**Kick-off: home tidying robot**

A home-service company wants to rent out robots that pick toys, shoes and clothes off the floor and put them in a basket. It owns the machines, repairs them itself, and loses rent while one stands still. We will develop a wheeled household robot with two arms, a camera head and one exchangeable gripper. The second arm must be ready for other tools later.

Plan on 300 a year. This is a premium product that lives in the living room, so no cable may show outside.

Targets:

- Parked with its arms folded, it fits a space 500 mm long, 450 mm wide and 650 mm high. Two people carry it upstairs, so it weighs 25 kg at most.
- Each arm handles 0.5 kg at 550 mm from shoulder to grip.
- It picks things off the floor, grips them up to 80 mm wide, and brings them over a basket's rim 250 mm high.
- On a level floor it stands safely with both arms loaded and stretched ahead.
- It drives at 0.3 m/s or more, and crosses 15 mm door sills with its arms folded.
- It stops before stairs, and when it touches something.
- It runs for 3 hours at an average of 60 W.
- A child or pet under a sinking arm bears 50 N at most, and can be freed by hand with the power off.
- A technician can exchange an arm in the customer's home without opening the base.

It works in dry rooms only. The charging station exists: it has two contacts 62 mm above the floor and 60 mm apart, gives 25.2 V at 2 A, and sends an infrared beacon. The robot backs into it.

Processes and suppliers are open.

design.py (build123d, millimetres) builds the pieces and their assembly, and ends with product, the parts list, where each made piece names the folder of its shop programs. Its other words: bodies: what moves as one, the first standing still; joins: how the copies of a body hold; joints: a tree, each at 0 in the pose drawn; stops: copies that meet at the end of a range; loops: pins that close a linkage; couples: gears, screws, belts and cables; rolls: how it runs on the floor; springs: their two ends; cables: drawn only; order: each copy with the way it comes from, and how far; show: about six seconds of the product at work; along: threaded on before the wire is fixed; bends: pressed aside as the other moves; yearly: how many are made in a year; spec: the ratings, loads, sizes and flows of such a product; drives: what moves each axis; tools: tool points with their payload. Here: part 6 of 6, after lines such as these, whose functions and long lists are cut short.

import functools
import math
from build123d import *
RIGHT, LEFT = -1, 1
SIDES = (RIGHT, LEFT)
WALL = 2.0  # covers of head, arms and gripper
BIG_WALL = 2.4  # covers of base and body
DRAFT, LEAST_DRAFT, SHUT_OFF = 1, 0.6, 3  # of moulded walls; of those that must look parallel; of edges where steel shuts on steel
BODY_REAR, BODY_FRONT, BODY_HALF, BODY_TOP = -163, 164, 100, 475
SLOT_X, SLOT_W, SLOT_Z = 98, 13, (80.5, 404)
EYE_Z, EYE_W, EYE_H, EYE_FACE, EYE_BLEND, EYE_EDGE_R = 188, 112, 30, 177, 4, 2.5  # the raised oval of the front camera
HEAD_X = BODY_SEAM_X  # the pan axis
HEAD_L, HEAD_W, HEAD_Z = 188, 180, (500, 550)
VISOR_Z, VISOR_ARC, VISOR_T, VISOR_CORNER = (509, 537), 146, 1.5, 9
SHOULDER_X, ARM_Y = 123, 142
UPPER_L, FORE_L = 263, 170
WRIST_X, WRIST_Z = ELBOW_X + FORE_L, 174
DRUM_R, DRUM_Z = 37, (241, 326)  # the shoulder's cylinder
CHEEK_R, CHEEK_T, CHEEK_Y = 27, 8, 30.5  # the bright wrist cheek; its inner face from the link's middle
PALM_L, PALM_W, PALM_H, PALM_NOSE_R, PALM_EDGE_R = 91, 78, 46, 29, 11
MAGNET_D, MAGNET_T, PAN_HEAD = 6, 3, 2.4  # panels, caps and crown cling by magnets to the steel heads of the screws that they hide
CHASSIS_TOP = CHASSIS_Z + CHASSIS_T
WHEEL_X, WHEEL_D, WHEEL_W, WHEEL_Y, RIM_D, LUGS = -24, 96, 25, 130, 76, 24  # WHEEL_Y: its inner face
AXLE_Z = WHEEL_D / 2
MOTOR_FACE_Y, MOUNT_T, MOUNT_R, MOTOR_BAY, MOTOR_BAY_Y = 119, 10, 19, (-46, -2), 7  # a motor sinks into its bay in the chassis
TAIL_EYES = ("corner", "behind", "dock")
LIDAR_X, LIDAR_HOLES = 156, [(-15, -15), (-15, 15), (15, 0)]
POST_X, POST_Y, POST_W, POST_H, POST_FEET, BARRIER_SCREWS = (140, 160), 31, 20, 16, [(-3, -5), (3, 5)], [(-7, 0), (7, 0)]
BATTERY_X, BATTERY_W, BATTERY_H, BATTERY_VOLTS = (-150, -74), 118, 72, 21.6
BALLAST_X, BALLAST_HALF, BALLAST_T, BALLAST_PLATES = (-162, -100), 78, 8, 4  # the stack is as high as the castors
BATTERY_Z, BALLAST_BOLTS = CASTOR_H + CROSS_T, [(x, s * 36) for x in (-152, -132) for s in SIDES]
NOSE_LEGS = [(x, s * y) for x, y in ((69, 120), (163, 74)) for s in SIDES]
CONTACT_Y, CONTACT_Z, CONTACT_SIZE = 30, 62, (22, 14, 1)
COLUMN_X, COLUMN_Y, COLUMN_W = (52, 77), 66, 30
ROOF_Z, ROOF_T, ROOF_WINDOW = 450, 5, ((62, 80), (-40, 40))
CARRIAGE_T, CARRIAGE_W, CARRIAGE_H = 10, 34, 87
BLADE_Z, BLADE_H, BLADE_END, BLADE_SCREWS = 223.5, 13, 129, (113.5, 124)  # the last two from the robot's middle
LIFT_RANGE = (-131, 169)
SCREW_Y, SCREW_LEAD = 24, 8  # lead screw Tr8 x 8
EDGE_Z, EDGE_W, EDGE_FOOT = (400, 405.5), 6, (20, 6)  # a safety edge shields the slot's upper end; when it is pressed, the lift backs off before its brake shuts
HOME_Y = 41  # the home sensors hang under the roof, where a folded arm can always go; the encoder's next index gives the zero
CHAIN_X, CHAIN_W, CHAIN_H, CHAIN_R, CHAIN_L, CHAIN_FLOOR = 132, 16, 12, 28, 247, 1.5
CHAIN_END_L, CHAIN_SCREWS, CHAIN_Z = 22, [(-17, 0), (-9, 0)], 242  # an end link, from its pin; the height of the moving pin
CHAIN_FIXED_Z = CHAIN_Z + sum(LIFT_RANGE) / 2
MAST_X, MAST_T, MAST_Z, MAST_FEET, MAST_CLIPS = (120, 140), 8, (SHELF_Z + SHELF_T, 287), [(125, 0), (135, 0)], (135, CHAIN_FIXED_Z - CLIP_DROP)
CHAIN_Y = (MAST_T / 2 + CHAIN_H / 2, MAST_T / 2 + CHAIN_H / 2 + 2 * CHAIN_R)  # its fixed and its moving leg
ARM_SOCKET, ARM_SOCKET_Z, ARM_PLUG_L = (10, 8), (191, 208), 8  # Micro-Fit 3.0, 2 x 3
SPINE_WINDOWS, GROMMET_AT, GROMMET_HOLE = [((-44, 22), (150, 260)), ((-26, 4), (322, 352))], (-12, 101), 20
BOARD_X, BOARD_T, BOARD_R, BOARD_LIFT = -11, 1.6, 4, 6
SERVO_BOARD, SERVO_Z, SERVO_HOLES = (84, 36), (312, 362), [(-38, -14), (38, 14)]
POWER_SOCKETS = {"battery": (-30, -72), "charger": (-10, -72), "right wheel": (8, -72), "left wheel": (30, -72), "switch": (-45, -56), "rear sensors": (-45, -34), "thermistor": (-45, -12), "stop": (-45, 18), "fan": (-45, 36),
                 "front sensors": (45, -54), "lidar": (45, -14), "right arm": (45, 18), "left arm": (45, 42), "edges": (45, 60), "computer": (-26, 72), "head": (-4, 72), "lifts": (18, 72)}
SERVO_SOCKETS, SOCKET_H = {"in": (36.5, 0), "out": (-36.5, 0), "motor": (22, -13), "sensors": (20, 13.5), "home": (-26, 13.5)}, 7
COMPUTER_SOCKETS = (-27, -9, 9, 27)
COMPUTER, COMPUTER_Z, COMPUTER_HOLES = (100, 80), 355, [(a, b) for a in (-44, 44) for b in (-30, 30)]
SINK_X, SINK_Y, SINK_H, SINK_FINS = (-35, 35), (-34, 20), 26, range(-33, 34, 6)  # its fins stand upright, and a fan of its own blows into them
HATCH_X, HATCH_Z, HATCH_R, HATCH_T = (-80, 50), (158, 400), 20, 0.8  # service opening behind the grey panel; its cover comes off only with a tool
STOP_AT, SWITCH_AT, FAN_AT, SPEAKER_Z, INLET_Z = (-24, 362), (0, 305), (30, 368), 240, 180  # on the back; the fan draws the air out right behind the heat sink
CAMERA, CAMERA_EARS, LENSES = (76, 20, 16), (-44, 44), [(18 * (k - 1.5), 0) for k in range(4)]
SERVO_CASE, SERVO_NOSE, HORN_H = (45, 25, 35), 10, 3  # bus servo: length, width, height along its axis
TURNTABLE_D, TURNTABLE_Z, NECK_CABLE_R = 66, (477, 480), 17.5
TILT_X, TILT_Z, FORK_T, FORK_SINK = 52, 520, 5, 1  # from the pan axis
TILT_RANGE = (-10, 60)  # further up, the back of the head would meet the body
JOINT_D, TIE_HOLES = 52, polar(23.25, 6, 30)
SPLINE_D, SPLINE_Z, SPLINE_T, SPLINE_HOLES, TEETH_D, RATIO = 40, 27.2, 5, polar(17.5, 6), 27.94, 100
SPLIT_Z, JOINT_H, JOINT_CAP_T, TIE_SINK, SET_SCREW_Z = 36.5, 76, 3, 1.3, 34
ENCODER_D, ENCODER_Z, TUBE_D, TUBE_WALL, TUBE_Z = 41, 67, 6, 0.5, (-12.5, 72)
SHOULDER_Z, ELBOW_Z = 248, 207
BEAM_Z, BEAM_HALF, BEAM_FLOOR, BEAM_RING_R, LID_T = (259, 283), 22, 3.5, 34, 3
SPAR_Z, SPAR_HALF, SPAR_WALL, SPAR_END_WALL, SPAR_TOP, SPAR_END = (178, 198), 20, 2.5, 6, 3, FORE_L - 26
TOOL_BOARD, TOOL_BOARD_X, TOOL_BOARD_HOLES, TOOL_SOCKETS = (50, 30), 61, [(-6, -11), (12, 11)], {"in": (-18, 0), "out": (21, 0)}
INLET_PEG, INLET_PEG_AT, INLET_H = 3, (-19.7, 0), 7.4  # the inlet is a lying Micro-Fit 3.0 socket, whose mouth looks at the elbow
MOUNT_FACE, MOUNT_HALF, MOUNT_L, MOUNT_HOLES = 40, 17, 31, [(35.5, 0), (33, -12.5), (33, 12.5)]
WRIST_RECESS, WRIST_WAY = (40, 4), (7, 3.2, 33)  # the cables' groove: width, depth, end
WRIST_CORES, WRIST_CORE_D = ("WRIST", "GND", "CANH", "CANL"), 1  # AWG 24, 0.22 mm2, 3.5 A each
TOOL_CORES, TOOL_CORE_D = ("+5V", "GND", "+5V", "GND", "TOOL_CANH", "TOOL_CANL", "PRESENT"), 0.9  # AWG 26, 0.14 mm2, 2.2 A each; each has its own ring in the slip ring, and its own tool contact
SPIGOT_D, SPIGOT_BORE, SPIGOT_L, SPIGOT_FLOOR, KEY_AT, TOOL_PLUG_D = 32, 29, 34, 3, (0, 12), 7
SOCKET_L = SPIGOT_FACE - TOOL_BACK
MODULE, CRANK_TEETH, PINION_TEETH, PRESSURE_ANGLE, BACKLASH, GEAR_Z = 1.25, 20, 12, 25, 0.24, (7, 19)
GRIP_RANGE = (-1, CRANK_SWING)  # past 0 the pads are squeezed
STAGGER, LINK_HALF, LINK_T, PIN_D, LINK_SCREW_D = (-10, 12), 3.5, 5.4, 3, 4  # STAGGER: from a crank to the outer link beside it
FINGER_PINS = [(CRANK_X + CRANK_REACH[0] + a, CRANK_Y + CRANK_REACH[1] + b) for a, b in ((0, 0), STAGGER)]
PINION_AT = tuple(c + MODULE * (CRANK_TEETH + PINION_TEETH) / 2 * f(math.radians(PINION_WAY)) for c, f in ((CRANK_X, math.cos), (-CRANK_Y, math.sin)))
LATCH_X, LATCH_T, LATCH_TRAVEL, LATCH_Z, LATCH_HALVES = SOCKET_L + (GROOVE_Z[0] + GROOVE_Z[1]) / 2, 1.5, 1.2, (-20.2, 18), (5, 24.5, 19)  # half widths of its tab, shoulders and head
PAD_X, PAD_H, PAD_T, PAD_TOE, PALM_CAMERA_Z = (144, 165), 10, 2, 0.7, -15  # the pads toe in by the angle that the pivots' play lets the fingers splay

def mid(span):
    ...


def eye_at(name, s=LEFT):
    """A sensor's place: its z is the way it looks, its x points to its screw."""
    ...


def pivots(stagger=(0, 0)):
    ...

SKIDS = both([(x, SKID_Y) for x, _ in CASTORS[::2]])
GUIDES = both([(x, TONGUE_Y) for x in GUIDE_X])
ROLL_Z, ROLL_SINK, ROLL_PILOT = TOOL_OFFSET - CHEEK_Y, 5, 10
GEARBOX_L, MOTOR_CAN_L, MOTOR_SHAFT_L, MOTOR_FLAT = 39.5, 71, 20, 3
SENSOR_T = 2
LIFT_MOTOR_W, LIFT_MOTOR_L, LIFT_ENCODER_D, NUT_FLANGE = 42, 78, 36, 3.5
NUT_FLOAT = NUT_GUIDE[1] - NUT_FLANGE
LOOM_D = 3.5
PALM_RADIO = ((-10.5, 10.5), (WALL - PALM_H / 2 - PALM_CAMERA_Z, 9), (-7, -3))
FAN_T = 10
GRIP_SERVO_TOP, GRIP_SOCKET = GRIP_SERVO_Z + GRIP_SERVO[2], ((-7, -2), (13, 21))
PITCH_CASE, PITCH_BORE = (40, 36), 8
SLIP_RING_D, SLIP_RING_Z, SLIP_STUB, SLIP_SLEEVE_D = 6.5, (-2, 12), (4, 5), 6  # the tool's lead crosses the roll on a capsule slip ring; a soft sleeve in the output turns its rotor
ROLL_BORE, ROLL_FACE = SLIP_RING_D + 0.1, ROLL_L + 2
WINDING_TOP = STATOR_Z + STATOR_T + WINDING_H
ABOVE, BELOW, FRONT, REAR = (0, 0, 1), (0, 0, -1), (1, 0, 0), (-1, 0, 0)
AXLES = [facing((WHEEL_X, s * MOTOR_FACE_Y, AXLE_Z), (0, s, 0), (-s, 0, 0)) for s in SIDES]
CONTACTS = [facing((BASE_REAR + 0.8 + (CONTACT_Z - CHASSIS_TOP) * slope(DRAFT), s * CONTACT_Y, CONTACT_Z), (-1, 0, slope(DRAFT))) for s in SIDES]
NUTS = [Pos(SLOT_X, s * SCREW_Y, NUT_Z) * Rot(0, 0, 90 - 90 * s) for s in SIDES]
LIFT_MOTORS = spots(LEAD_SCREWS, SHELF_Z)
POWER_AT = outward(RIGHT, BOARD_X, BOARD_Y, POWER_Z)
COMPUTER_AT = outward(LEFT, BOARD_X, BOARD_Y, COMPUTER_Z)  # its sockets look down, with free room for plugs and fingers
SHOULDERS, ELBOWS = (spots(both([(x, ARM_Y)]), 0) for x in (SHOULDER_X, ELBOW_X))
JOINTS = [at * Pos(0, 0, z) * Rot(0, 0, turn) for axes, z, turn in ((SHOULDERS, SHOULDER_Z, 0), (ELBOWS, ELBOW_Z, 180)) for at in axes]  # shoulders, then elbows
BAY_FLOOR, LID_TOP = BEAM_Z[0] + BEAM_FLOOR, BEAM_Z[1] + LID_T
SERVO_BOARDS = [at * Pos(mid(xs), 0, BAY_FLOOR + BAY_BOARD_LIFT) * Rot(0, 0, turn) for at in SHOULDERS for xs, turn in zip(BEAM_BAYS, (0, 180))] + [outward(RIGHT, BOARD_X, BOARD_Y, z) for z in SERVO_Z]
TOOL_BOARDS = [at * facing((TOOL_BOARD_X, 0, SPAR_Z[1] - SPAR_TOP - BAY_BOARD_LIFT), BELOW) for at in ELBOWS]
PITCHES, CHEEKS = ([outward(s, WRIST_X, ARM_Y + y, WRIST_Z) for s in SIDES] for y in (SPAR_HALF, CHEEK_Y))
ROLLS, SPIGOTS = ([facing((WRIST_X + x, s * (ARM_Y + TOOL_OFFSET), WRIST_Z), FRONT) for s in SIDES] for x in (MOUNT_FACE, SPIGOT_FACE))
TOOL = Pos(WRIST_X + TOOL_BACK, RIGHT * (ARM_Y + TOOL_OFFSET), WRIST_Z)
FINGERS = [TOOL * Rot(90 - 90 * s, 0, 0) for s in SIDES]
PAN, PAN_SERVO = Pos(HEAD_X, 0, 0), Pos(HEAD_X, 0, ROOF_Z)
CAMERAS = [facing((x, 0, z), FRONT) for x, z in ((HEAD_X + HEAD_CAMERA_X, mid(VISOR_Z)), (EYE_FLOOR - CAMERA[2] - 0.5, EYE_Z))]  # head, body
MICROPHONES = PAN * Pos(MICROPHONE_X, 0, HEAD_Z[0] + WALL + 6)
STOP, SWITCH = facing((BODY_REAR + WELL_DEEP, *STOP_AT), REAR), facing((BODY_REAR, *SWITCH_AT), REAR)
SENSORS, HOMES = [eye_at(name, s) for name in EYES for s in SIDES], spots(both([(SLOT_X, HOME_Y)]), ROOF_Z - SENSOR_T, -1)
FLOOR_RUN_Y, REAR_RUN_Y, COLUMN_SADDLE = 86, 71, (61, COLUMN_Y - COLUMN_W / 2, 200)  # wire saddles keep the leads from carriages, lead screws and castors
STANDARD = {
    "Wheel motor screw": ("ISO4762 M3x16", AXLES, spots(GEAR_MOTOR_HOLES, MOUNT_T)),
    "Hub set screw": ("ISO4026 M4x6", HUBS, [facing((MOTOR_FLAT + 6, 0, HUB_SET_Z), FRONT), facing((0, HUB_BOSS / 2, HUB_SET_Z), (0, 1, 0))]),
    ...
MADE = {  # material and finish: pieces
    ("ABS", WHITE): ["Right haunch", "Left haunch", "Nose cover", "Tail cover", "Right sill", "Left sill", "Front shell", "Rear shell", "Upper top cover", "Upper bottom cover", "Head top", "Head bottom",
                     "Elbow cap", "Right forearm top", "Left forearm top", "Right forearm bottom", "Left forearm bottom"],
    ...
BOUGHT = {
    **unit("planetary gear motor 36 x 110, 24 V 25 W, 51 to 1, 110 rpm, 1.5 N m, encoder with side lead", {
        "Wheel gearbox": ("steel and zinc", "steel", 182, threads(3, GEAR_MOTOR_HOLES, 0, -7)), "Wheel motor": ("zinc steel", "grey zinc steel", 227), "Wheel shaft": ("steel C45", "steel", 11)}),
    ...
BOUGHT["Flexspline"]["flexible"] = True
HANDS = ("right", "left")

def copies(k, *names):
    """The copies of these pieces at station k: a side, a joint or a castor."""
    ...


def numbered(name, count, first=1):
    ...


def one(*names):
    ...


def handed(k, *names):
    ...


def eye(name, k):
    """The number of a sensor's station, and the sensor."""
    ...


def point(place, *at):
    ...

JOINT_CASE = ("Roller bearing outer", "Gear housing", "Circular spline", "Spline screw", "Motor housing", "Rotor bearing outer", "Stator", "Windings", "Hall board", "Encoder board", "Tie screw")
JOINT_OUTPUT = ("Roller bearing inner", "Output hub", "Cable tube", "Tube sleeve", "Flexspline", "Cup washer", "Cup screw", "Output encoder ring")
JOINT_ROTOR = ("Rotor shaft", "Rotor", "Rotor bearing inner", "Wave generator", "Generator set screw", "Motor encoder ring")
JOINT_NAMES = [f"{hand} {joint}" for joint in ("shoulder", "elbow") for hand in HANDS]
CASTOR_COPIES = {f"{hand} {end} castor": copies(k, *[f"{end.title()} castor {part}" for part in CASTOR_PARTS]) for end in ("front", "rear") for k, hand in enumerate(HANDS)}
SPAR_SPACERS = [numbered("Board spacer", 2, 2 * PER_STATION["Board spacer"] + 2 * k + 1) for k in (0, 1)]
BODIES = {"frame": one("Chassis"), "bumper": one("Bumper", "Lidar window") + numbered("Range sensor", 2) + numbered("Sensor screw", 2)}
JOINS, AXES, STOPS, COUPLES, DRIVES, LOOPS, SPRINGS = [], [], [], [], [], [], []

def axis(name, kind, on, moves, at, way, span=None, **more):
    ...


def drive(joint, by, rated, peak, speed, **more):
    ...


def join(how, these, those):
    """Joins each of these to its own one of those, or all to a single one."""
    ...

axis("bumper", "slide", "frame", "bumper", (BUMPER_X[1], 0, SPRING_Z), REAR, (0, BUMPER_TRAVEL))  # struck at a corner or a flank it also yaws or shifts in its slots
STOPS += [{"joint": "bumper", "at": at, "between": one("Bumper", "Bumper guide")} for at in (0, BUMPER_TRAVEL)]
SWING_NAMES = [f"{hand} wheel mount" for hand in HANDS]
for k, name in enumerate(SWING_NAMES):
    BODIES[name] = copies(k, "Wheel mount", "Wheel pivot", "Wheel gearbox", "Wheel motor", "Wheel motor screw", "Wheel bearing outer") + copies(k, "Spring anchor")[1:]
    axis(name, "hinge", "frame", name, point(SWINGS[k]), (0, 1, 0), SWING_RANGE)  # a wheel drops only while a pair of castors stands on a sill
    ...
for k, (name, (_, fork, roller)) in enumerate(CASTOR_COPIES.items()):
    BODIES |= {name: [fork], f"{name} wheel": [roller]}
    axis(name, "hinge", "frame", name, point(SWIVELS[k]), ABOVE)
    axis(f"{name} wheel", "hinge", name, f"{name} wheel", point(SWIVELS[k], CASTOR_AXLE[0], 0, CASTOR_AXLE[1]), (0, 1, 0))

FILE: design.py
for k, (hand, s) in enumerate(zip(HANDS, SIDES)):
    wheel, screw, nut, carriage, upper, fore, wrist, tool = (f"{hand} {body}" for body in ("wheel", "lead screw", "lead nut", "carriage", "upper arm", "forearm", "wrist", "tool"))
    lift, shoulder, elbow, pitch, roll = (f"{hand} {joint}" for joint in ("lift", "shoulder", "elbow", "wrist pitch", "wrist roll"))
    BODIES[wheel] = copies(k, "Wheel shaft", "Wheel bearing inner", "Wheel hub", "Hub set screw", "Wheel rim", "Rim screw", "Tyre")
    BODIES[screw] = copies(k, "Lead screw")
    BODIES[nut] = copies(k, "Lead nut")
    BODIES[carriage] = copies(k, "Rail block", "Carriage", "Carriage screw", "Nut plate", "Nut plate screw", "Nut guide", "Blade screw", "Bracket screw", "Saddle screw", *JOINT_OUTPUT) + handed(k, "bracket", "saddle")
    BODIES[carriage] += handed(k, "chain bracket") + copies(k, "Chain bracket screw", "Chain moving end", "Moving end screw", "Cable clip", "Clip screw", "Arm socket", "Arm plug")
    BODIES[upper] = copies(k, "Shoulder flange", "Flange screw", "Upper beam", "Cradle screw", "Servo board", "Board spacer", "Bay screw", "Upper lid", "Lid screw", "Elbow ring", "Upper top cover", "Upper bottom cover",
                           "Underside screw", "Deck screw", "Knuckle screw", "Shoulder cap", "Shoulder cap magnet", "Elbow cap", "Elbow cap magnet", *JOINT_CASE) + copies(k + 2, *JOINT_CASE)
    BODIES[fore] = copies(k, "Forearm spar", "Spar screw", "Forearm screw", "Pitch plate", "Pitch plate screw", "Pitch actuator case", "Pitch case screw") + handed(k, "forearm top", "forearm bottom") + copies(k + 2, *JOINT_OUTPUT)
    BODIES[fore] += copies(k, "Tool board", "Tool board screw") + SPAR_SPACERS[k]
    BODIES[wrist] = copies(k, "Pitch actuator output", "Wrist cheek", "Cheek screw", "Wrist cap", "Wrist cap magnet", "Roll mount", "Roll mount screw", "Cable bush", "Roll actuator case", "Roll case screw", "Slip ring stator")
    BODIES[tool] = copies(k, "Roll actuator output", "Tool spigot", "Spigot screw", "Key pin", "Spigot contacts", "Slip ring rotor", "Slip ring sleeve")
    unfolded = {shoulder: 140, elbow: 130}
    axis(wheel, "hinge", SWING_NAMES[k], wheel, point(AXLES[k]), (0, 1, 0))
    axis(lift, "slide", "frame", nut, point(NUTS[k]), ABOVE, LIFT_RANGE, after=unfolded)
    axis(screw, "hinge", "frame", screw, point(LIFT_MOTORS[k]), ABOVE)
    axis(carriage, "slide", nut, carriage, point(NUTS[k]), ABOVE, (0, NUT_FLOAT), holds_by="load")  # what lies under the arm lifts it off the nut, and it falls back
    axis(shoulder, "hinge", carriage, upper, point(JOINTS[k]), (0, 0, -s), (0, 200), after={elbow: 90})
    axis(elbow, "hinge", upper, fore, point(JOINTS[k + 2]), (0, 0, s), (-20, 300), after={lift: 165, pitch: 90, shoulder: 120})
    axis(pitch, "hinge", fore, wrist, point(PITCHES[k]), (0, 1, 0), (-30, 90), after={lift: 60, **unfolded})
    axis(roll, "hinge", wrist, tool, point(ROLLS[k]), FRONT, (-150, 150), after={elbow: 60})
    STOPS += [{"joint": lift, "at": at, "between": copies(k, *pair)} for at, pair in zip(LIFT_RANGE, (("Carriage", "Large buffer"), ("Nut plate", "Small buffer")))]
    STOPS += [{"joint": carriage, "at": at, "between": copies(k, "Lead nut", other)[:2]} for at, other in ((0, "Nut plate"), (NUT_FLOAT, "Nut guide"))]
    COUPLES.append({"follows": screw, "drive": lift, "ratio": -360 / SCREW_LEAD, "between": copies(k, "Lead screw", "Lead nut"), "unit": True})
    drive(wheel, copies(k, "Wheel gearbox", "Wheel shaft"), 1.5, 3, 480)
    drive(lift, copies(k, "Lift motor", "Lead screw"), 80, 150, 80, brake=True)
    drive(pitch, copies(k, "Pitch actuator case", "Pitch actuator output"), 2.4, 5, 120)
    drive(roll, copies(k, "Roll actuator case", "Roll actuator output"), 0.6, 1.5, 120)
    for j, way, ratio in ((k, -s, RATIO), (k + 2, s, -RATIO)):  # the shoulder's housing turns about its output, the elbow's output in its housing
        name = JOINT_NAMES[j]
        BODIES[f"{name} rotor"] = copies(j, *JOINT_ROTOR)
        axis(f"{name} rotor", "hinge", upper, f"{name} rotor", point(JOINTS[j]), (0, 0, way))
        COUPLES.append({"follows": f"{name} rotor", "drive": name, "ratio": ratio, "between": copies(j, "Wave generator", "Flexspline"), "unit": True})
        drive(name, copies(j, "Stator", "Rotor"), 5, 11, 90)
        for piece, seat_of in (("Cable tube", "Output hub"), ("Tube sleeve", "Cable tube"), ("Output encoder ring", "Cable tube"), ("Stator", "Motor housing"), ("Encoder board", "Motor housing"),
                               ("Rotor bearing outer", "Motor housing"), ("Rotor", "Rotor shaft"), ("Motor encoder ring", "Rotor shaft")):
            join("glue", copies(j, piece), copies(j, seat_of))
        join("press", copies(j, "Rotor bearing inner"), copies(j, "Rotor shaft"))
    for piece, seat_of, how in (("Wheel bearing outer", "Wheel mount", "glue"), ("Tyre", "Wheel rim", "glue"), ("Cable bush", "Roll mount", "glue"), ("Arm plug", "Arm socket", "snap"),
                                ("Slip ring stator", "Roll actuator case", "glue"), ("Slip ring sleeve", "Roll actuator output", "glue"), ("Slip ring sleeve", "Slip ring rotor", "glue"),
                                ("Key pin", "Tool spigot", "press"), ("Spigot contacts", "Tool spigot", "glue"), ("Finger pin", "Finger", "press"), ("Finger pad", "Finger", "glue")):
        join(how, copies(k, piece), copies(k, seat_of))
    join("glue", copies(k, "Wheel bearing inner"), copies(k, "Wheel shaft"))  # slid on with medium retaining compound: a press would load the gearbox
    join("glue", copies(k, "Haunch trim", "Haunch panel"), handed(k, "haunch"))  # by elastic tape
    join("glue", copies(k, "Charging contact"), one("Tail cover"))  # potted in its pocket, whose floor takes the station's push
    join("press", copies(k, "Haunch insert"), handed(k, "haunch"))  # knurled, and melted in
    join("press", copies(k, "Pivot bush"), handed(k, "wheel arch"))
    join("snap", copies(k, "Arm socket"), handed(k, "chain bracket"))
    join("glue", copies(k, "Slot brush", "Safety edge", "Column saddle"), copies(k, "Side frame", "Side frame", "Column"))  # by their own adhesive backs
    for cap, screws in (("Shoulder cap", copies(k, "Deck screw")), ("Elbow cap", copies(k, "Knuckle screw")), ("Wrist cap", copies(k, "Cheek screw")[::2])):
        join("glue", copies(k, f"{cap} magnet"), copies(k, cap))
        join("magnet", copies(k, f"{cap} magnet"), screws)
    join("glue", copies(k, "Panel magnet"), handed(k, "panel"))
    join("magnet", copies(k, "Panel magnet"), numbered("Frame screw", 3, 4 * k + 1)[:2] + [f"Frame screw-{4 * k + 4}", f"Stay screw-{2 * k + 1}"])

    crank_body, link, finger = f"{hand} crank", f"{hand} outer link", f"{hand} finger"
    BODIES |= {crank_body: handed(k, "crank"), link: copies(k, "Outer link"), finger: copies(k, "Finger", "Finger pin", "Finger pad")}
    axis("grip" if s == RIGHT else crank_body, "hinge", "right tool", crank_body, point(TOOL, *pivots()[k]), (0, 0, s), GRIP_RANGE, **({"after": {"right elbow": 60}} if s == RIGHT else {}))
    axis(link, "hinge", "right tool", link, point(TOOL, *pivots(STAGGER)[k]), (0, 0, s), GRIP_RANGE)
    axis(finger, "hinge", crank_body, finger, point(FINGERS[k], *FINGER_PINS[0]), (0, 0, -s), GRIP_RANGE)
    LOOPS.append({"between": [link, finger], "at": point(FINGERS[k], *FINGER_PINS[1]), "axis": list(ABOVE)})

BODIES["right tool"] += one("Palm bottom", "Palm top", "Palm screw", "Palm contacts", "Tool magnet", "Palm camera", "Palm hood", "Grip servo case", "Grip servo screw", "Crank pin", "Link insert") + numbered("Link screw", 2) + numbered("Palm inlay", 2)
BODIES["tool latch"] = one("Tool latch")
axis("tool latch", "slide", "right tool", "tool latch", point(TOOL, LATCH_X, 0, 0), ABOVE, (0, LATCH_TRAVEL))
STOPS += [{"joint": "tool latch", "at": at, "between": one("Tool latch", shell)} for at, shell in ((0, "Palm bottom"), (LATCH_TRAVEL, "Palm top"))]
BODIES["pinion"] = one("Grip servo shaft", "Grip pinion", "Pinion washer", "Pinion screw")
axis("pinion", "hinge", "right tool", "pinion", point(TOOL, *PINION_AT), ABOVE)

COUPLES += [{"follows": "left crank", "drive": "grip", "ratio": 1, "between": one("Left crank", "Right crank")},
            {"follows": "pinion", "drive": "grip", "ratio": CRANK_TEETH / PINION_TEETH, "between": one("Grip pinion", "Right crank")}]
drive("grip", one("Grip servo case", "Grip servo shaft"), 0.6, 1.5, 60)

BODIES["neck"] = one("Neck", "Neck hub", "Neck bearing inner", "Horn screw", "Neck screw") + numbered("Head servo horn", 3) + numbered("Fork screw", 4)
BODIES["head"] = one("Head bottom", "Head top", "Head crown", "Crown magnet", "Visor", "Head screw", "Tilt servo screw", "Depth camera", "Camera screw", "Microphone array", "Microphone screw") + ["Head servo case-2"]
axis("head pan", "hinge", "frame", "neck", point(PAN_SERVO), ABOVE, (-90, 90))
axis("head tilt", "hinge", "neck", "head", point(PAN, TILT_X, 0, TILT_Z), (0, 1, 0), TILT_RANGE)
for k, name in enumerate(("head pan", "head tilt")):
    drive(name, copies(k, "Head servo case", "Head servo horn"), 0.9, 2.9, 90)

join("press", one("Column dowel"), one("Chassis"))
join("press", one("Neck bearing inner"), one("Neck hub"))
join("press", one("Board standoff", "Spine nut"), one("Spine"))  # clinched: the sheet flows into their grooves
for insert, host in (("Link", "Palm bottom"), ("Nose", "Nose cover"), ("Rear shell", "Rear shell"), ("Front shell", "Front shell")):
    join("press", one(f"{insert} insert"), one(host))  # knurled, and melted in
join("glue", one("Neck bearing outer"), one("Neck seat"))
join("glue", one("Palm contacts", "Tool magnet", "Palm camera", "Palm hood") + numbered("Palm inlay", 2), one("Palm bottom"))
join("magnet", one("Tool magnet"), one("Tool spigot"))
join("glue", one("Crown magnet"), one("Head crown"))
join("magnet", one("Crown magnet"), one("Head screw"))
join("glue", one("Lidar window", "Eye window", "Loudspeaker", "Visor"), one("Bumper", "Front shell", "Rear shell", "Head top"))  # by elastic tape
join("glue", one("Battery pad") + numbered("Floor saddle", 4), one("Battery", "Chassis", "Chassis", "Castor beam", "Castor beam"))  # by their own adhesive backs
join("snap", one("Main switch body"), one("Rear shell"))


def put(pieces, way=None, travel=80):
    return [{"put": pieces, **({"from": list(way), "travel": travel} if way else {})}]


def group(name, steps, way=None, travel=120):
    """Builds something aside and puts it in."""
    return [{"group": name, "steps": steps}] + put([f"@{name}"], way, travel)


def fit(k, *names, travel=50):
    """Puts the standard parts of station k in, each along its own axis."""
    steps = []
    for name in names:
        _, stations, places = STANDARD[name]
        every = [station * at for station in stations for at in places]
        ways = {}
        for copy in copies(k, name):
            ways.setdefault(tuple(round(c, 3) + 0 for c in Plane(every[int(copy.rsplit("-")[1]) - 1]).z_dir), []).append(copy)
        steps += [step for way, these in ways.items() for step in put(these, way, travel)]
    return steps


def cap_on(k, cap, way):
    """A cap or the crown gets its magnets, and is set on."""
    magnets = copies(k, "Crown magnet" if cap == "Head crown" else f"{cap} magnet")
    return group(f"{cap.lower()} {k + 1}", put(copies(k, cap)) + put(magnets, [-c for c in way]), way)


def fit_eyes(k, away, *names):
    """Each sensor comes in under its cover's rim, enters its boss, and gets its screw."""
    steps = []
    for n, sensor in (eye(name, k) for name in names):
        steps += [{"put": sensor, "path": [[round(-5 * c, 3) for c in Plane(SENSORS[n]).z_dir], list(away)]}] + fit(n, "Sensor screw", travel=200)
    return steps


def build_castor(k, s):
    name = f"{HANDS[k]} front castor"
    return group(name, put(copies(k, "Castor bridge")) + put(CASTOR_COPIES[name], BELOW) + fit(k, "Castor screw", travel=80), ABOVE)


def build_joint(j, clamp, way):
    at = lambda *names: copies(j, *names)
    name = JOINT_NAMES[j]
    rotor = put(at("Rotor shaft")) + put(at("Rotor"), ABOVE) + put(at("Motor encoder ring"), ABOVE)
    motor = put(at("Motor housing"))
    for n in (0, 1):
        motor += put([at("Rotor bearing outer")[n], at("Rotor bearing inner")[n]], ABOVE)
    motor += put(at("Stator", "Windings", "Hall board"), ABOVE) + group(f"{name} rotor", rotor, ABOVE) + put(at("Wave generator"), BELOW) + fit(j, "Generator set screw")
    steps = put(at("Output hub")) + put(at("Cable tube"), ABOVE) + put(at("Roller bearing outer", "Roller bearing inner"), BELOW) + put(at("Gear housing"), ABOVE)
    steps += put(at("Flexspline"), ABOVE) + put(at("Cup washer"), ABOVE) + fit(j, "Cup screw", travel=80) + put(at("Circular spline"), ABOVE) + fit(j, "Spline screw")
    steps += group(f"{name} motor", motor, ABOVE) + put(clamp, BELOW) + fit(j, "Tie screw", travel=60) + put(at("Encoder board"), ABOVE) + put(at("Output encoder ring"), ABOVE)
    steps += [step for sleeve, side in zip(at("Tube sleeve"), (BELOW, ABOVE)) for step in put([sleeve], side)]
    return group(f"{name} joint", steps, way)


def build_wheel(k, s):
    at, out, inward = lambda *names: copies(k, *names), (0, s, 0), (0, -s, 0)
    steps = put(at("Wheel mount")) + put(at("Wheel gearbox", "Wheel motor", "Wheel shaft"), inward) + fit(k, "Wheel motor screw") + put(at("Wheel bearing outer", "Wheel bearing inner"), out)
    steps += put(at("Wheel hub"), out) + fit(k, "Hub set screw") + group(f"{HANDS[k]} tyred rim", put(at("Wheel rim")) + put(at("Tyre"), out), out) + fit(k, "Rim screw")
    (inner, outer), (fixed, moving) = at("Pivot bush"), at("Spring anchor")
    arch = put(handed(k, "wheel arch")) + put([inner], inward) + put([outer, fixed], out) + put(copies(k + 2, "Small buffer"), BELOW)
    arch += group(f"{HANDS[k]} wheel drive", steps + put([moving], inward), out, 160) + put(at("Wheel pivot"), inward) + put(at("Wheel spring"), ABOVE)
    return group(f"{HANDS[k]} sprung wheel", arch, ABOVE)


def build_lift(k, s):
    at = lambda *names: copies(k, *names)
    column = put(at("Column")) + put(at("Rail"), FRONT) + fit(k, "Rail screw") + [step for slider in at("Rail block") for step in put([slider], ABOVE, 300)]
    column += put(at("Carriage"), FRONT) + fit(k, "Carriage screw") + put(at("Stay"), (0, s, 0)) + put(at("Column saddle"), (0, -s, 0))
    tow = put(handed(k, "chain bracket")) + put(at("Arm socket"), BELOW) + put(at("Chain moving end", "Cable clip"), (0, -s, 0)) + fit(k, "Moving end screw", "Clip screw")
    column += group(f"{HANDS[k]} chain bracket", tow, FRONT) + fit(k, "Chain bracket screw", travel=80)
    nut = put(at("Nut plate")) + put(at("Lead nut"), BELOW) + put(at("Nut guide"), BELOW)
    return group(f"{HANDS[k]} column", column, ABOVE, 450) + group(f"{HANDS[k]} nut", nut, ABOVE, 250) + fit(k, "Nut plate screw", travel=200)


def build_flank(k, s):
    at, hand, out, inward = lambda *names: copies(k, *names), HANDS[k], (0, s, 0), (0, -s, 0)
    haunch = put(handed(k, "haunch")) + fit(k, "Haunch insert", travel=100) + put(at("Haunch trim"), out) + put(at("Haunch panel"), out) + put(at("Short standoff", "Long standoff"), BELOW)
    sill = put(handed(k, "sill")) + fit_eyes(k, (0, -s * 60, 0), "side")
    frame = put(at("Side frame")) + put(at("Slot brush", "Safety edge"), inward)
    return group(f"{hand} side frame", frame, out) + group(f"{hand} haunch", haunch, out, 200) + group(f"{hand} sill", sill, out)


def build_arm(k, s):
    at, hand, out, inward = lambda *names: copies(k, *names), HANDS[k], (0, s, 0), (0, -s, 0)
    fore = put(at("Pitch plate")) + put(at("Pitch actuator case", "Pitch actuator output"), inward) + fit(k, "Pitch case screw") + put(at("Forearm spar"), inward) + fit(k, "Pitch plate screw")
    fore += put(SPAR_SPACERS[k], BELOW) + put(at("Tool board"), BELOW) + fit(k, "Tool board screw") + put(handed(k, "forearm top"), ABOVE)
    arm = put(at("Upper beam")) + build_joint(k, at("Shoulder flange"), BELOW) + fit(k, "Flange screw") + build_joint(k + 2, at("Elbow ring"), REAR)
    arm += put(at("Board spacer"), ABOVE) + put(at("Servo board"), ABOVE) + fit(k, "Bay screw")
    arm += put(at("Upper lid"), ABOVE) + fit(k, "Lid screw", "Cradle screw")  # the lid sets the elbow's height and clocks it
    arm += put(at("Upper bottom cover"), BELOW) + fit(k, "Underside screw")
    arm += put(at("Upper top cover"), ABOVE, 130) + fit(k, "Deck screw", "Knuckle screw") + cap_on(k, "Shoulder cap", ABOVE) + cap_on(k, "Elbow cap", ABOVE)
    roll = put(at("Roll actuator case", "Roll actuator output")) + put(at("Slip ring stator", "Slip ring rotor"), REAR) + put(at("Slip ring sleeve"), FRONT)
    wrist = put(at("Roll mount")) + put(at("Cable bush"), FRONT) + group(f"{hand} roll actuator", roll, FRONT) + fit(k, "Roll case screw") + put(at("Wrist cheek"), out) + fit(k, "Roll mount screw")
    arm += group(f"{hand} forearm", fore, BELOW) + fit(k, "Spar screw") + group(f"{hand} wrist", wrist, out) + fit(k, "Cheek screw")  # the wrist's cables are plugged while the forearm is open
    arm += [{"put": handed(k, "forearm bottom"), "path": [[-3, 0, -10], [0, 0, -70]]}] + fit(k, "Forearm screw") + put(handed(k, "bracket"), BELOW) + fit(k, "Bracket screw")  # the cover comes in at a slant, behind the roll mount
    plug = [{"put": at("Arm plug"), "path": [[0, 0, -12], [100, 0, 0]]}]  # it is passed in through the slot, and plugged from the open front
    saddle = [{"put": handed(k, "saddle"), "path": [[0, 0, -30], [100, 0, 0]]}]  # it comes from ahead, clear of the roll actuator
    spigot = put(at("Tool spigot")) + fit(k, "Key pin") + put(at("Spigot contacts"), FRONT)
    return (group(f"{hand} arm", arm, ABOVE, 350) + fit(k, "Blade screw", travel=100) + plug + saddle + fit(k, "Saddle screw")
            + cap_on(k, "Wrist cap", out) + group(f"{hand} spigot", spigot, FRONT) + fit(k, "Spigot screw"))


def build_gripper():
    steps = put(one("Palm bottom")) + fit(0, "Link insert", "Crank pin") + put(one("Grip servo case", "Grip servo shaft"), ABOVE) + fit(0, "Grip servo screw") + put(one("Palm camera"), ABOVE) + put(one("Palm hood"), ABOVE)
    steps += put(numbered("Outer link", 2), ABOVE) + put(numbered("Link screw", 2), ABOVE)
    for k, s in enumerate(SIDES):
        steps += put(handed(k, "crank"), ABOVE) + group(f"{HANDS[k]} finger", put(copies(k, "Finger")) + put(copies(k, "Finger pad"), (0, -s, 0)), FRONT) + put(copies(k, "Finger pin"), ABOVE)
    steps += put(one("Grip pinion"), ABOVE) + fit(0, "Pinion washer", "Pinion screw") + put(one("Tool magnet", "Palm contacts", "Tool latch"), ABOVE)
    steps += put(numbered("Latch spring", 2), ABOVE) + put(one("Palm top"), ABOVE) + fit(0, "Palm screw")
    built, pushed_on = group("gripper", steps + [step for k, s in enumerate(SIDES) for step in put(copies(k, "Palm inlay"), (0, s, 0))], FRONT)
    return [built, {**pushed_on, "aside": {"Tool latch-1": [0, 0, LATCH_TRAVEL]}}]


def for_sides(build):
    return [step for k, s in enumerate(SIDES) for step in build(k, s)]


def off_foot(way):
    """A shell slides down its sloping foot."""
    return way * math.cos(math.radians(SHUT_OFF)), 0, math.sin(math.radians(SHUT_OFF))


def build_base():
    steps = put(one("Chassis")) + fit(0, "Column dowel") + for_sides(build_wheel) + fit(0, "Arch screw") + for_sides(build_castor) + fit(0, "Bridge screw", travel=90)
    steps += put(numbered("Skid", len(SKIDS)), BELOW) + fit(0, "Skid screw")
    steps += put(numbered("Floor saddle", 2), ABOVE) + put(one("Lidar"), ABOVE) + fit(0, "Lidar screw")
    steps += put(numbered("Bumper post", 2), ABOVE) + fit(0, "Post screw") + put(numbered("Light barrier", 2), ABOVE) + fit(0, "Barrier screw", travel=90) + put(numbered("Bumper spring", 2), FRONT)
    bumper = put(one("Bumper")) + put(one("Lidar window"), FRONT) + for_sides(lambda k, s: fit_eyes(k, (-120, 0, 0), "front"))
    steps += group("bumper", bumper, FRONT) + put(numbered("Bumper guide", len(GUIDES)), ABOVE)
    steps += [step for piece in numbered("Ballast", BALLAST_PLATES) + one("Castor beam") for step in put([piece], ABOVE, 120)] + fit(0, "Ballast screw", travel=80)
    steps += put(numbered("Small buffer", 4, 5) + numbered("Floor saddle", 2, 3), ABOVE)
    steps += put(one("Battery"), ABOVE) + put(one("Battery pad"), ABOVE) + put(one("Battery strap"), ABOVE) + fit(0, "Strap screw", travel=90)
    steps += put(numbered("Large buffer", 2) + numbered("Shelf leg", 4), ABOVE, 120) + fit(0, "Leg screw")
    shelf = put(one("Motor shelf")) + [step for k in (0, 1) for step in put(copies(k, "Lift motor", "Lead screw"), BELOW, 400)] + fit(0, "Lift motor screw")
    mast = put(one("Chain mast")) + for_sides(lambda k, s: put(copies(k, "Chain fixed end") + numbered("Cable clip", 2, 3 + 2 * k), (0, s, 0))) + fit(0, "Fixed end screw")
    shelf += group("chain mast", mast, ABOVE, 400) + fit(0, "Mast screw", travel=120)
    steps += group("lift motors", shelf, ABOVE) + fit(0, "Shelf screw")
    nose = put(one("Nose cover")) + fit(0, "Nose insert") + put(numbered("Short standoff", len(NOSE_LEGS), 3), BELOW)
    return steps + group("nose cover", nose, ABOVE, 450) + fit(0, "Nose screw")


def build_body():
    spine = put(one("Spine")) + fit(0, "Board standoff", "Spine nut") + put(one("Grommet"), (0, LEFT, 0)) + put(one("Power board") + numbered("Servo board", 2, 5), (0, RIGHT, 0)) + put(one("Computer board", "Computer heat sink"), (0, LEFT, 0)) + fit(0, "Board screw")
    spine += put(copies(1, "Fan frame", "Fan rotor"), (0, LEFT, 0)) + fit(0, "Sink screw")
    roof = put(one("Roof plate")) + put(one("Head servo case", "Head servo horn"), BELOW) + fit(0, "Pan servo screw") + put(one("Neck seat"), ABOVE) + fit(0, "Neck seat screw")
    roof += group("neck hub", put(one("Neck hub")) + put(one("Neck bearing outer", "Neck bearing inner"), BELOW), ABOVE) + fit(0, "Horn screw")
    roof += put(numbered("Small buffer", 2) + numbered("Infrared sensor", 2), BELOW) + fit(0, "Home sensor screw")
    rear = put(one("Rear shell")) + fit(0, "Rear shell insert") + put(one("Stop button body", "Stop button head"), REAR) + put(one("Stop button nut"), FRONT, 200) + put(one("Main switch body", "Main switch rocker"), REAR)
    rear += put(one("Loudspeaker"), FRONT, 200) + put(one("Fan frame", "Fan rotor"), FRONT, 200) + fit(0, "Fan screw", travel=200)
    steps = for_sides(build_lift) + fit(0, "Column screw") + group("spine", spine, ABOVE, 450) + fit(0, "Spine foot screw") + group("roof", roof, ABOVE) + fit(0, "Roof screw", "Spine top screw")
    steps += for_sides(lambda k, s: put(copies(k, "Screw bearing outer", "Screw bearing inner"), ABOVE)) + fit(0, "Top bearing screw")
    tail = put(one("Tail cover")) + for_sides(lambda k, s: put(copies(k, "Charging contact"), REAR) + fit_eyes(k, (200, -s * 200, 0), *TAIL_EYES))
    steps += for_sides(build_flank) + group("tail cover", tail, REAR) + fit(0, "Stay screw", "Haunch screw", "Cover screw")
    steps += for_sides(lambda k, s: put(CASTOR_COPIES[f"{HANDS[k]} rear castor"], BELOW) + fit(k, "Rear castor screw", travel=80))
    steps += group("rear shell", rear, off_foot(-1), 250)  # behind it lie the battery and the haunches' lips
    return steps + for_sides(lambda k, s: put(copies(k, "Hatch cover"), (0, s, 0)) + put(copies(k, "Frame screw")[:-1], (0, s, 0)))


def close_body():
    """The front shell goes on once the arms are plugged in; two screws behind the panels free it again."""
    front = put(one("Front shell")) + fit(0, "Front shell insert") + put(copies(1, "Depth camera"), REAR, 180) + fit(1, "Camera screw", travel=180) + put(one("Eye window"), FRONT)
    steps = group("front shell", front, off_foot(1), 250)
    for k, s in enumerate(SIDES):
        built, set_on = group(f"{HANDS[k]} panel", put(handed(k, "panel")) + put(copies(k, "Panel magnet"), (0, -s, 0)))
        steps += put(copies(k, "Frame screw")[-1:], (0, s, 0), 120) + [built, {**set_on, "path": [[0, s * (HATCH_T + PAN_HEAD + 0.2), 0], [0, 0, 350]]}]
    return steps


def build_head():
    lower = put(one("Head bottom")) + put(["Head servo case-2", *numbered("Head servo horn", 2, 2)], ABOVE) + fit(0, "Tilt servo screw", travel=100) + put(one("Depth camera"), ABOVE) + fit(0, "Camera screw", travel=180)
    lower += put(one("Microphone array"), ABOVE) + fit(0, "Microphone screw")
    steps = put(one("Neck"), ABOVE) + fit(0, "Neck screw", travel=100) + group("lower head", lower, ABOVE) + fit(0, "Fork screw", travel=100) + fit(1, "Fork screw", travel=100)
    return steps + put(one("Head top"), ABOVE) + fit(0, "Head screw") + cap_on(0, "Head crown", ABOVE) + put(one("Visor"), FRONT)


# ---------------------------------------------------------------- cables
# Each ends in a keyed plug and has a spare loop where a cover carries its end; plugs and loops are left out
# In shoulder and elbow the loom has no jacket: two fine-stranded FEP cores of 0.75 mm2 and a thin twisted CAN pair lie loose in the tube, 5 longer than their way and straight at mid range.
# Their contacts are crimped and tested on the bench, pass the tube one by one, and click into their housings. An arm comes off at the plug on its carriage, behind the front shell.
def cable(d, *runs, finish="black rubber"):
    """Runs are (body, corner, corner, ...); each corner becomes a bend of a little over three diameters, or of the radius that follows its x, y and z."""
    corners = [(body, Vector(at[:3])) for body, *places in runs for at in places]
    radii = [at[3] if len(at) > 3 else 3.2 * d for _, *places in runs for at in places]
    ways = [(b - a).normalized() for (_, a), (_, b) in zip(corners, corners[1:])]
    through = [(*corners[0], ways[0])]
    for (body, at), radius, enters, leaves in zip(corners[1:], radii[1:], ways, ways[1:]):
        back = radius * math.tan(math.radians(enters.get_angle(leaves)) / 2)
        for place, way in ((at - enters * back, enters), (at + leaves * back, leaves)):
            through += [(body, place, way)] if (place - through[-1][1]).length > 0.02 else []
    return {"d": d, "finish": finish, "through": [[body, [round(c, 2) for c in at], [round(c, 3) for c in way]] for body, at, way in through + [(*corners[-1], ways[-1])]]}


def socket(board_at, at, out=0):
    """The top of a socket on a board, or a point further out."""
    return point(board_at, *at, BOARD_T + SOCKET_H + out)


def lead(name, out):
    return [socket(POWER_AT, POWER_SOCKETS[name], h) for h in (0, out)]


def usb(n, out):
    """A socket of the computer, and a point beyond its plug."""
    return [point(COMPUTER_AT, COMPUTER_SOCKETS[n], COMPUTER[1] / 2 + h, BOARD_T + 4) for h in (0, out)]


def body_cables():
    def wire(d, *corners):
        return cable(d, ("frame", *corners))

    low, over_battery, behind_battery, encoder_y = CHASSIS_TOP + 4, BATTERY_Z + BATTERY_H + 9, BATTERY_X[0] - 4, MOTOR_FACE_Y - GEARBOX_L - MOTOR_CAN_L + 7
    cables = [wire(6, *lead("battery", 30), (BATTERY_X[1], -46, BATTERY_Z + 52)),
              wire(2, *lead("thermistor", 22), (-66, -50, 180), (-66, -50, BATTERY_Z + 64), (BATTERY_X[1], -50, BATTERY_Z + 64)),
              wire(4, *lead("switch", 24), (-78, -40, 200), (-115, *SWITCH_AT), (BODY_REAR + 22, *SWITCH_AT)),
              wire(3, *lead("stop", 13), (-90, -28, 223), (-94, *STOP_AT), point(STOP, 0, 0, -34)),
              wire(2, *lead("fan", 9), (-120, -24, 241), (-148, FAN_AT[0], 275), (-148, FAN_AT[0], FAN_AT[1] - 20)),
              wire(1.5, *[point(COMPUTER_AT, x, mid(SINK_Y), BOARD_T + z) for x, z in ((-42, 0), (-42, SINK_H + FAN_T / 2), (-20, SINK_H + FAN_T / 2))]),
              wire(2, *lead("lidar", 9), (52, -25, 185), (56, 0, 120), (56, 0, 40), (LIDAR_X - 18, 0, 40)),
              wire(LOOM_D, *lead("lifts", 22), *[socket(SERVO_BOARDS[4], SERVO_SOCKETS["in"], h) for h in (22, 0)]),
              wire(LOOM_D, *[socket(SERVO_BOARDS[n], SERVO_SOCKETS["out"], h) for n, h in ((4, 0), (4, 22), (5, 22), (5, 0))]),
              wire(4, *lead("computer", 16), (-82, -32, 277), (-82, 13, 267), *usb(0, 48)[::-1]),
              wire(2.5, *lead("head", 34), (-15, -50, 430), (0, -30, 430), (0, -SERVO_CASE[1] / 2, 430)),
              wire(3, *usb(1, 65), (60, 6, EYE_Z), point(CAMERAS[1], 6, 0, 0)),
              wire(2, point(COMPUTER_AT, -COMPUTER[0] / 2, 20, 1), (-130, 8, 335), (-130, 0, SPEAKER_Z), (BODY_REAR + BIG_WALL + 5.5, 0, SPEAKER_Z))]
    for k, s in enumerate(SIDES):
        board_at, run_y, rear_y, charger_y = SERVO_BOARDS[4 + k], s * FLOOR_RUN_Y, s * REAR_RUN_Y, -28 - 3 * k
        plug = lambda name, out: [socket(board_at, SERVO_SOCKETS[name], h) for h in (0, out)]
        back = lambda name: point(eye_at(name, s), 0, 0, -SENSOR_T)
        to_front = [*lead("front sensors", 8), (49, -24, 151), *([(49, 34, 140)] if s == LEFT else []), (46, s * 40, low), (46, run_y, low)]
        to_nose = [*to_front, (100, run_y, low), (116, s * 76, low), (148, s * 74, low)]
        to_wheel = [*lead("left wheel", 15), *[(GROMMET_AT[0], y, GROMMET_AT[1]) for y in (-31, encoder_y)]] if s == LEFT else lead("right wheel", 24)
        to_rear = [*lead("rear sensors", 9), (-74, -25, 171), (-74, rear_y, over_battery + 6), (-74, rear_y, BATTERY_Z + 11), (-170, rear_y, BATTERY_Z + 11)]
        cables += [wire(2.5, *lead("charger", 12 + 3 * k), (-21, charger_y, 114), (-55, charger_y, 114), (-66, charger_y, over_battery), (-82, charger_y, over_battery), (behind_battery, s * CONTACT_Y, over_battery),
                        (behind_battery, s * CONTACT_Y, 108), (-175, s * CONTACT_Y, 98), (-175, s * CONTACT_Y, CONTACT_Z), point(CONTACTS[k])),
                   cable(4, ("frame", *to_wheel, (38, s * encoder_y, 98)), (SWING_NAMES[k], (38, s * encoder_y, AXLE_Z, 25), (WHEEL_X + 16, s * encoder_y, AXLE_Z))),  # it bends near the mount's pivot
                   wire(2, *to_rear, (-172, s * 110, 80), (-173, s * 134, 62), back("corner")),
                   wire(2, *to_rear, (-171, s * 92, 66), back("behind")),
                   wire(2, *to_rear, (-169, s * 30, 92), back("dock")),
                   wire(2, *to_front, (68, run_y, low), (68, s * 104, 37), (79, s * 116, 43), (77, s * 134, 47), back("side")),
                   cable(2, ("frame", *to_nose, (150, s * 78, 62)), ("bumper", (174, s * 92, 64), back("front"))),
                   wire(2, *to_nose, (mid(POST_X), s * 62, 51), (mid(POST_X), s * (POST_Y + 8), 51)),
                   wire(4, *plug("motor", 24), (58, -40, SERVO_Z[k] - 13), (57, s * SCREW_Y, 210), (57, s * SCREW_Y, 85), (SLOT_X - LIFT_MOTOR_W / 2, s * SCREW_Y, 85)),
                   wire(2.5, *plug("sensors", 14), (52, -30, SERVO_Z[k] + 13), (52, s * 18, 230), (52, s * SCREW_Y, low), (SLOT_X - LIFT_ENCODER_D / 2, s * SCREW_Y, low)),
                   wire(1.5, *lead("edges", 32), (47, -46, 392), *([(50, -20, 404), (50, 30, 404)] if s == LEFT else []), (46, s * 86, mid(EDGE_Z)), (76, s * 94, mid(EDGE_Z)), (SLOT_X - EDGE_FOOT[0] / 2, s * 94, mid(EDGE_Z))),
                   wire(1.5, *plug("home", 29), (58, -42, 410), (66, s * HOME_Y, ROOF_Z - 10), (80, s * HOME_Y, ROOF_Z - 1.2), point(HOMES[k], -5, 0, -0.8))]
    return cables


def head_cables():
    x, floor = HEAD_X + NECK_CABLE_R, HEAD_Z[0] + WALL + 2.7
    loop = ROOF_Z - SERVO_CASE[2] - 26  # the tilt servo's lead hangs slack, and feeds the head's moves
    rising = lambda a, b: [("frame", (x + a, b, ROOF_Z - 6)), ("neck", (x + a, b, TURNTABLE_Z[1] + 6))]
    return [cable(3, ("frame", *usb(3, 45), (44, 13, 270), (44, 13, 400), (x + 1, 1.7, 425)), *rising(1, 1.7), ("head", (HEAD_X + 38, 2, floor), (HEAD_X + 66, 2, floor), (HEAD_X + 72, 2, mid(VISOR_Z) - CAMERA[1] / 2))),
            cable(2.5, ("frame", (HEAD_X, -6, ROOF_Z - SERVO_CASE[2]), (HEAD_X, -6, loop), (x + 1, -6, loop), (x + 1, -1.7, 438)), *rising(1, -1.7), ("head", (HEAD_X + 26, -2, floor - 7), (HEAD_X + 26, -2, TILT_Z - SERVO_CASE[1] / 2))),
            cable(2.6, ("frame", *usb(2, 51), (48, 9, 264), (48, 7, 395), (x - 2.2, 0, 420)), *rising(-2.2, 0), ("head", (HEAD_X + 14, 0, floor), (HEAD_X - 25, 0, floor), point(MICROPHONES, 7, 0, 0.8)))]

def arm_cables(k, s):
    carriage, upper, fore, wrist, tool = (f"{HANDS[k]} {body}" for body in ("carriage", "upper arm", "forearm", "wrist", "tool"))
    arm = lambda x, y, z: point(SHOULDERS[k], x, y, z)
    saddle = lambda x, y, z: arm(x, s * y, z)
    near, far = SERVO_BOARDS[2 * k: 2 * k + 2]
    plug = lambda board_at, name, out=0: socket(board_at, SERVO_SOCKETS[name], 3 + out)
    tool_in, tool_out = point(TOOL_BOARDS[k], -TOOL_BOARD[0] / 2, 0, BOARD_T + INLET_H / 2), socket(TOOL_BOARDS[k], TOOL_SOCKETS["out"], 1.4)
    fixed, moving = ((CHAIN_X, s * y) for y in CHAIN_Y)
    crest, on_shelf = (CHAIN_FIXED_Z + CHAIN_Z + CHAIN_L - math.pi * CHAIN_R) / 2 + CHAIN_R, MAST_Z[0] + 6
    rising, falling = [(*fixed, CHAIN_FIXED_Z), (*fixed, crest, CHAIN_R)], [(*moving, crest, CHAIN_R), (*moving, CHAIN_Z)]
    tail, beside_carriage = ARM_SOCKET_Z[0] - ARM_PLUG_L, (SLOT_X, s * (COLUMN_Y + CARRIAGE_W / 2 + 4.5))
    way_z, drop, under_blade, over_lid = BEAM_Z[1] - 4.5, -JOINT_D / 2 - 2.5, BLADE_Z - BLADE_H / 2 - 2.4, 11.5
    across_body = [(66, -38, 247), (66, 36, 247)] if s == LEFT else [(66, -36, 223)]
    cables = [
        cable(LOOM_D, ("frame", *lead(f"{HANDS[k]} arm", 22), *across_body, (66, fixed[1], on_shelf), (*fixed, on_shelf), *rising), (carriage, *falling, (*moving, ARM_SOCKET_Z[1]))),
        cable(CHAIN_H - 2 * CHAIN_FLOOR, ("frame", *rising), (carriage, *falling), finish="black plastic"),  # the energy chain's links round it are drawn as a hose
        cable(LOOM_D, (carriage, (*moving, tail), (*moving, tail - 11.5), (*beside_carriage, tail - 11.5), (*beside_carriage, under_blade),
                       saddle(SLOT_X - SHOULDER_X, -16, under_blade), saddle(-4, -2.5, under_blade + 0.5), arm(0, 0, 232), arm(0, 0, SHOULDER_Z + TUBE_Z[1])),
              (upper, arm(0, 0, DRUM_Z[1] + 11), arm(drop, 0, DRUM_Z[1] + 11), arm(drop, 0, LID_TOP + 4), plug(near, "in", 9.1), plug(near, "in"))),
        cable(LOOM_D, (upper, plug(near, "out"), plug(near, "out", over_lid), plug(far, "out", over_lid), plug(far, "out"))),
        cable(LOOM_D, (upper, plug(far, "in"), plug(far, "in", over_lid), arm(-UPPER_L, 0, LID_TOP + 3)), (fore, arm(-UPPER_L, 0, ELBOW_Z + TUBE_Z[1] - 6), arm(-UPPER_L, 0, tool_in[2]), tool_in)),
        cable(LOOM_D, (fore, tool_out, arm(FORE_L - UPPER_L - 18.3, 0, tool_out[2])))]
    for d, start, y, name, z in ((1.6, (-17.5, -3.6, WINDING_TOP + 1), -3.6, "motor", LID_TOP + 2), (2, (-12, 3.6, ENCODER_Z + BOARD_T), 3.6, "sensors", way_z)):
        for j, board_at, rise, fall in ((k, near, 9, drop), (k + 2, far, 3, -29)):
            joint = lambda x, aside, height: point(JOINTS[j], x, aside, height)
            level = z - point(JOINTS[j])[2]
            beside_bus = [joint(-44, y, level), (*plug(board_at, name)[:2], z)] if name == "motor" else [joint(-38.5, y, level), joint(-44, 10, level)]
            down = [joint(fall, y, level)] if j == k else []
            cables.append(cable(d, (upper, joint(*start), joint(start[0], y, JOINT_H + rise), joint(fall, y, JOINT_H + rise), *down, *beside_bus, plug(board_at, name))))
    cheek = lambda x, z: point(CHEEKS[k], x, 0, z)
    back, roll_back = SPAR_HALF - CHEEK_Y - PITCH_CASE[1], MOUNT_FACE + SLIP_RING_Z[0]

    def through_wrist(layer, off_axis):
        """The way of a flat cable, so far over the one on the groove's floor. Both are taped down there, and split into loose cores in the pitch bore and at their ends"""
        bore, behind, groove, slot = layer - WRIST_CORE_D / 2, back - 5 - layer, WRIST_WAY[1] - 0.6 - layer, WRIST_WAY[2] - 1.7 - layer
        return ((fore, cheek(bore, behind), cheek(bore, back + 4)),
                (wrist, cheek(bore, groove), cheek(slot, groove), cheek(slot, ROLL_Z + off_axis), cheek(roll_back, ROLL_Z + off_axis)))

    beside_loom, beside_case = tool_out[1] - s * 2.5, WRIST_X - PITCH_CASE[0] / 2 - 2.5
    round_case = [(x, y, tool_out[2]) for x, y in ((tool_out[0], beside_loom), (beside_case, beside_loom), (beside_case, cheek(0, back - 5 - WRIST_CORE_D)[1]))]
    return cables + [cable(WRIST_CORE_D, (fore, cheek(-10, back), cheek(-10, back - 5)), *through_wrist(0, ROLL_BORE / 2 + 0.1)),  # from the pitch actuator on to the roll actuator
                     cable(TOOL_CORE_D, (fore, *round_case), *through_wrist(WRIST_CORE_D, 0)),  # from the tool board to the slip ring
                     cable(2, (tool, point(ROLLS[k], 0, 0, SLIP_RING_Z[1] + SLIP_STUB[1]), point(SPIGOTS[k], 0, 0, -SPIGOT_FLOOR)))]


def gripper_cables():
    """The connector's two 5 V pads are bridged, and so are its two ground pads. Its two flat tails fold up behind it and run over the servo: 5 V, ground and CAN to its socket, 5 V and ground to the camera's board. The camera's tail is plugged in before the hood goes over it, and the connector hangs on it until it is seated."""
    at = lambda *corners: ("right tool", *[point(TOOL, *c) for c in corners])
    pads, fold, over = SOCKET_L + 3, SOCKET_L + 4.3, GRIP_SERVO_TOP + 1.3
    x, y = PINION_AT[0] + GRIP_SOCKET[0][0], PINION_AT[1] + mid(GRIP_SOCKET[1])
    return [cable(0.3, at((pads, 1.5, 0), (fold, 1.5, 0), (fold, 1.5, over), (x - 2, 3, over), (x - 2, y, over), (x, y, over))),
            cable(0.3, at((pads, -1.5, 0), (fold, -1.5, 0), (fold, -1.5, over), (x + 2, 2, over), (56.5, 2, over), (56.5, 0, PALM_CAMERA_Z), (PALM_L - 15 + PALM_RADIO[2][0], 0, PALM_CAMERA_Z)))]


CABLES = body_cables() + head_cables() + for_sides(arm_cables) + gripper_cables()


product = {
    "name": "Home tidying robot",
    "yearly": 300,
    "pieces": {name: {"folder": name.lower().replace(" ", "_"), "material": material, "finish": finish} for (material, finish), names in MADE.items() for name in names} | BOUGHT,
    "bodies": BODIES,
    "joins": JOINS,
    "joints": AXES,
    "stops": STOPS,
    "loops": LOOPS,
    "couples": COUPLES,
    "drives": DRIVES,
    "springs": SPRINGS,
    "bends": [copies(k, "Slot brush", "Carriage") for k in (0, 1)],
    "rolls": {"along": list(FRONT), "wheels": [[f"{hand} wheel", f"Tyre-{k + 1}"] for k, hand in enumerate(HANDS)] + [[f"{name} wheel", parts[2]] for name, parts in CASTOR_COPIES.items()]},
    "tools": [{"on": "Palm top-1", "at": point(TOOL, mid(PAD_X), 0, 0), "payload_kg": 0.5}, {"on": "Tool spigot-2", "at": point(SPIGOTS[1]), "payload_kg": 0.5}],
    # Rail         source                                                                          volts  amperes
    # PACK         battery, by an XT60 plug                                                        21.6   40
    # charge       the station's 25.2 V 2 A lithium charger, through contacts, fuse, switch, diode 25.2   2    (the switch opens when the pack is full, hot or cold; 9 mA pass it and wake a flat one)
    # MAIN         PACK, through a 5 A fuse and the main switch                                    21.6   5
    # DRIVE        PACK, through a 30 A fuse and two 40 A relays in series; precharged by 10 ohm   21.6   30   (all peaks together: 29.5)
    # arms, lifts  DRIVE, each through an 8 A fuse and Micro-Fit plugs of 8.5 A                    21.6   8    (peaks: 7.6, 7.6 and 7.4)
    # wheels       DRIVE, through a 7 A fuse                                                       21.6   7
    # wrists       the arm's loom, through a 2 A fuse on the tool board                            21.6   2
    # 5 V tool     converter on the tool board, on only while a tool grounds the middle contact    5      2    (peak 1.8; it and its own return each take two pins, two cores, two rings and two contacts)
    # 12 V         converter on MAIN; the controller switches it off before the pack is empty      12     3
    # 12 V head    converter on DRIVE, behind a 2 A fuse                                           12     3
    # controller   converter on MAIN or on the station, each through a diode                       3.3    1
    # 5, 3.3 V     converters on 12 V for lidar and sensors, and on each servo board from its bus  5      1
    #
    # Load or sensor                             driver or input                                  cable
    # wheel motors, 2.9 A peak, and encoders     two bridges and timers of the power board        right wheel, left wheel
    # lift motors, 3.5 A peak, brakes, 0.2 A     bridges and brake switch of servo boards 5, 6    lifts, then motor (no current: the brakes shut)
    # lift encoders and home sensors             inputs of servo boards 5, 6                      sensors, home
    # shoulder and elbow motors, 3 A peak        bridges of servo boards 1 to 4                   right arm, left arm, then motor
    # their Hall boards and two encoders each    inputs of servo boards 1 to 4                    sensors
    # wrist actuators, 1.7 A with the tool's     their own, on the wrists' rail and CAN           WRIST_CORES: a loom from the tool board to the pitch actuator, then flat to the roll actuator
    # grip servo, 1.5 A; palm camera, 0.3 A      their own, on 5 V tool; CAN; pictures by Wi-Fi   TOOL_CORES: flat from the tool board to 7 of the slip ring's 8 rings, then the 7 spigot contacts
    # safety edges of the lifts' slots           measuring inputs of the power board              edges
    # head servos, 2 A peak together             their own, on 12 V head and a serial bus         head
    # range sensors, dock receivers, barriers    inputs of the power board, 3.3 V                 front sensors, rear sensors
    # lidar; the battery's thermistor            serial port, 5 V, and input of the power board   lidar; thermistor
    # stop button, a contact for each relay      the relays' coils, and inputs of the controller  stop
    # main switch; fan on the back               MAIN; 12 V                                       switch; fan
    # fan on the heat sink                       fan socket of the computer, 12 V                 its own lead
    # cameras, microphones, loudspeaker          USB ports and amplifier of the computer, 12 V    computer, three USB leads, speaker lead
    "cables": CABLES,
    "order": build_base() + build_body() + for_sides(build_arm) + close_body() + build_head() + build_gripper(),
    "show": [
        {"move": {"roll": 150, "head pan": -35, "head tilt": 30, "right elbow": 70, "left elbow": 40}, "seconds": 1},
        {"move": {"right shoulder": 140, "right elbow": 150, "left shoulder": 70, "left elbow": 100, "left lift": 90, "right lift": 120}, "seconds": 1.4},
        {"move": {"right wrist pitch": 75, "right wrist roll": 90, "left wrist pitch": 40, "left wrist roll": 90, "grip": 65, "head tilt": 50}, "seconds": 0.8},
        {"move": {"right lift": 42}, "seconds": 0.8},
        {"move": {"grip": 25}, "seconds": 0.4},
        {"move": {"right lift": 165, "right wrist pitch": 20, "right wrist roll": 0, "right shoulder": 185, "head pan": 10, "head tilt": 15, "left lift": -20, "roll": 260}, "seconds": 1.4},
        {"move": {"grip": 65}, "seconds": 0.4},
    ],
    "spec": {"size": [None, None, HEAD_Z[1]], "grams": 24000, "volts": BATTERY_VOLTS, "watts": 60, "run_hours": 3},
}
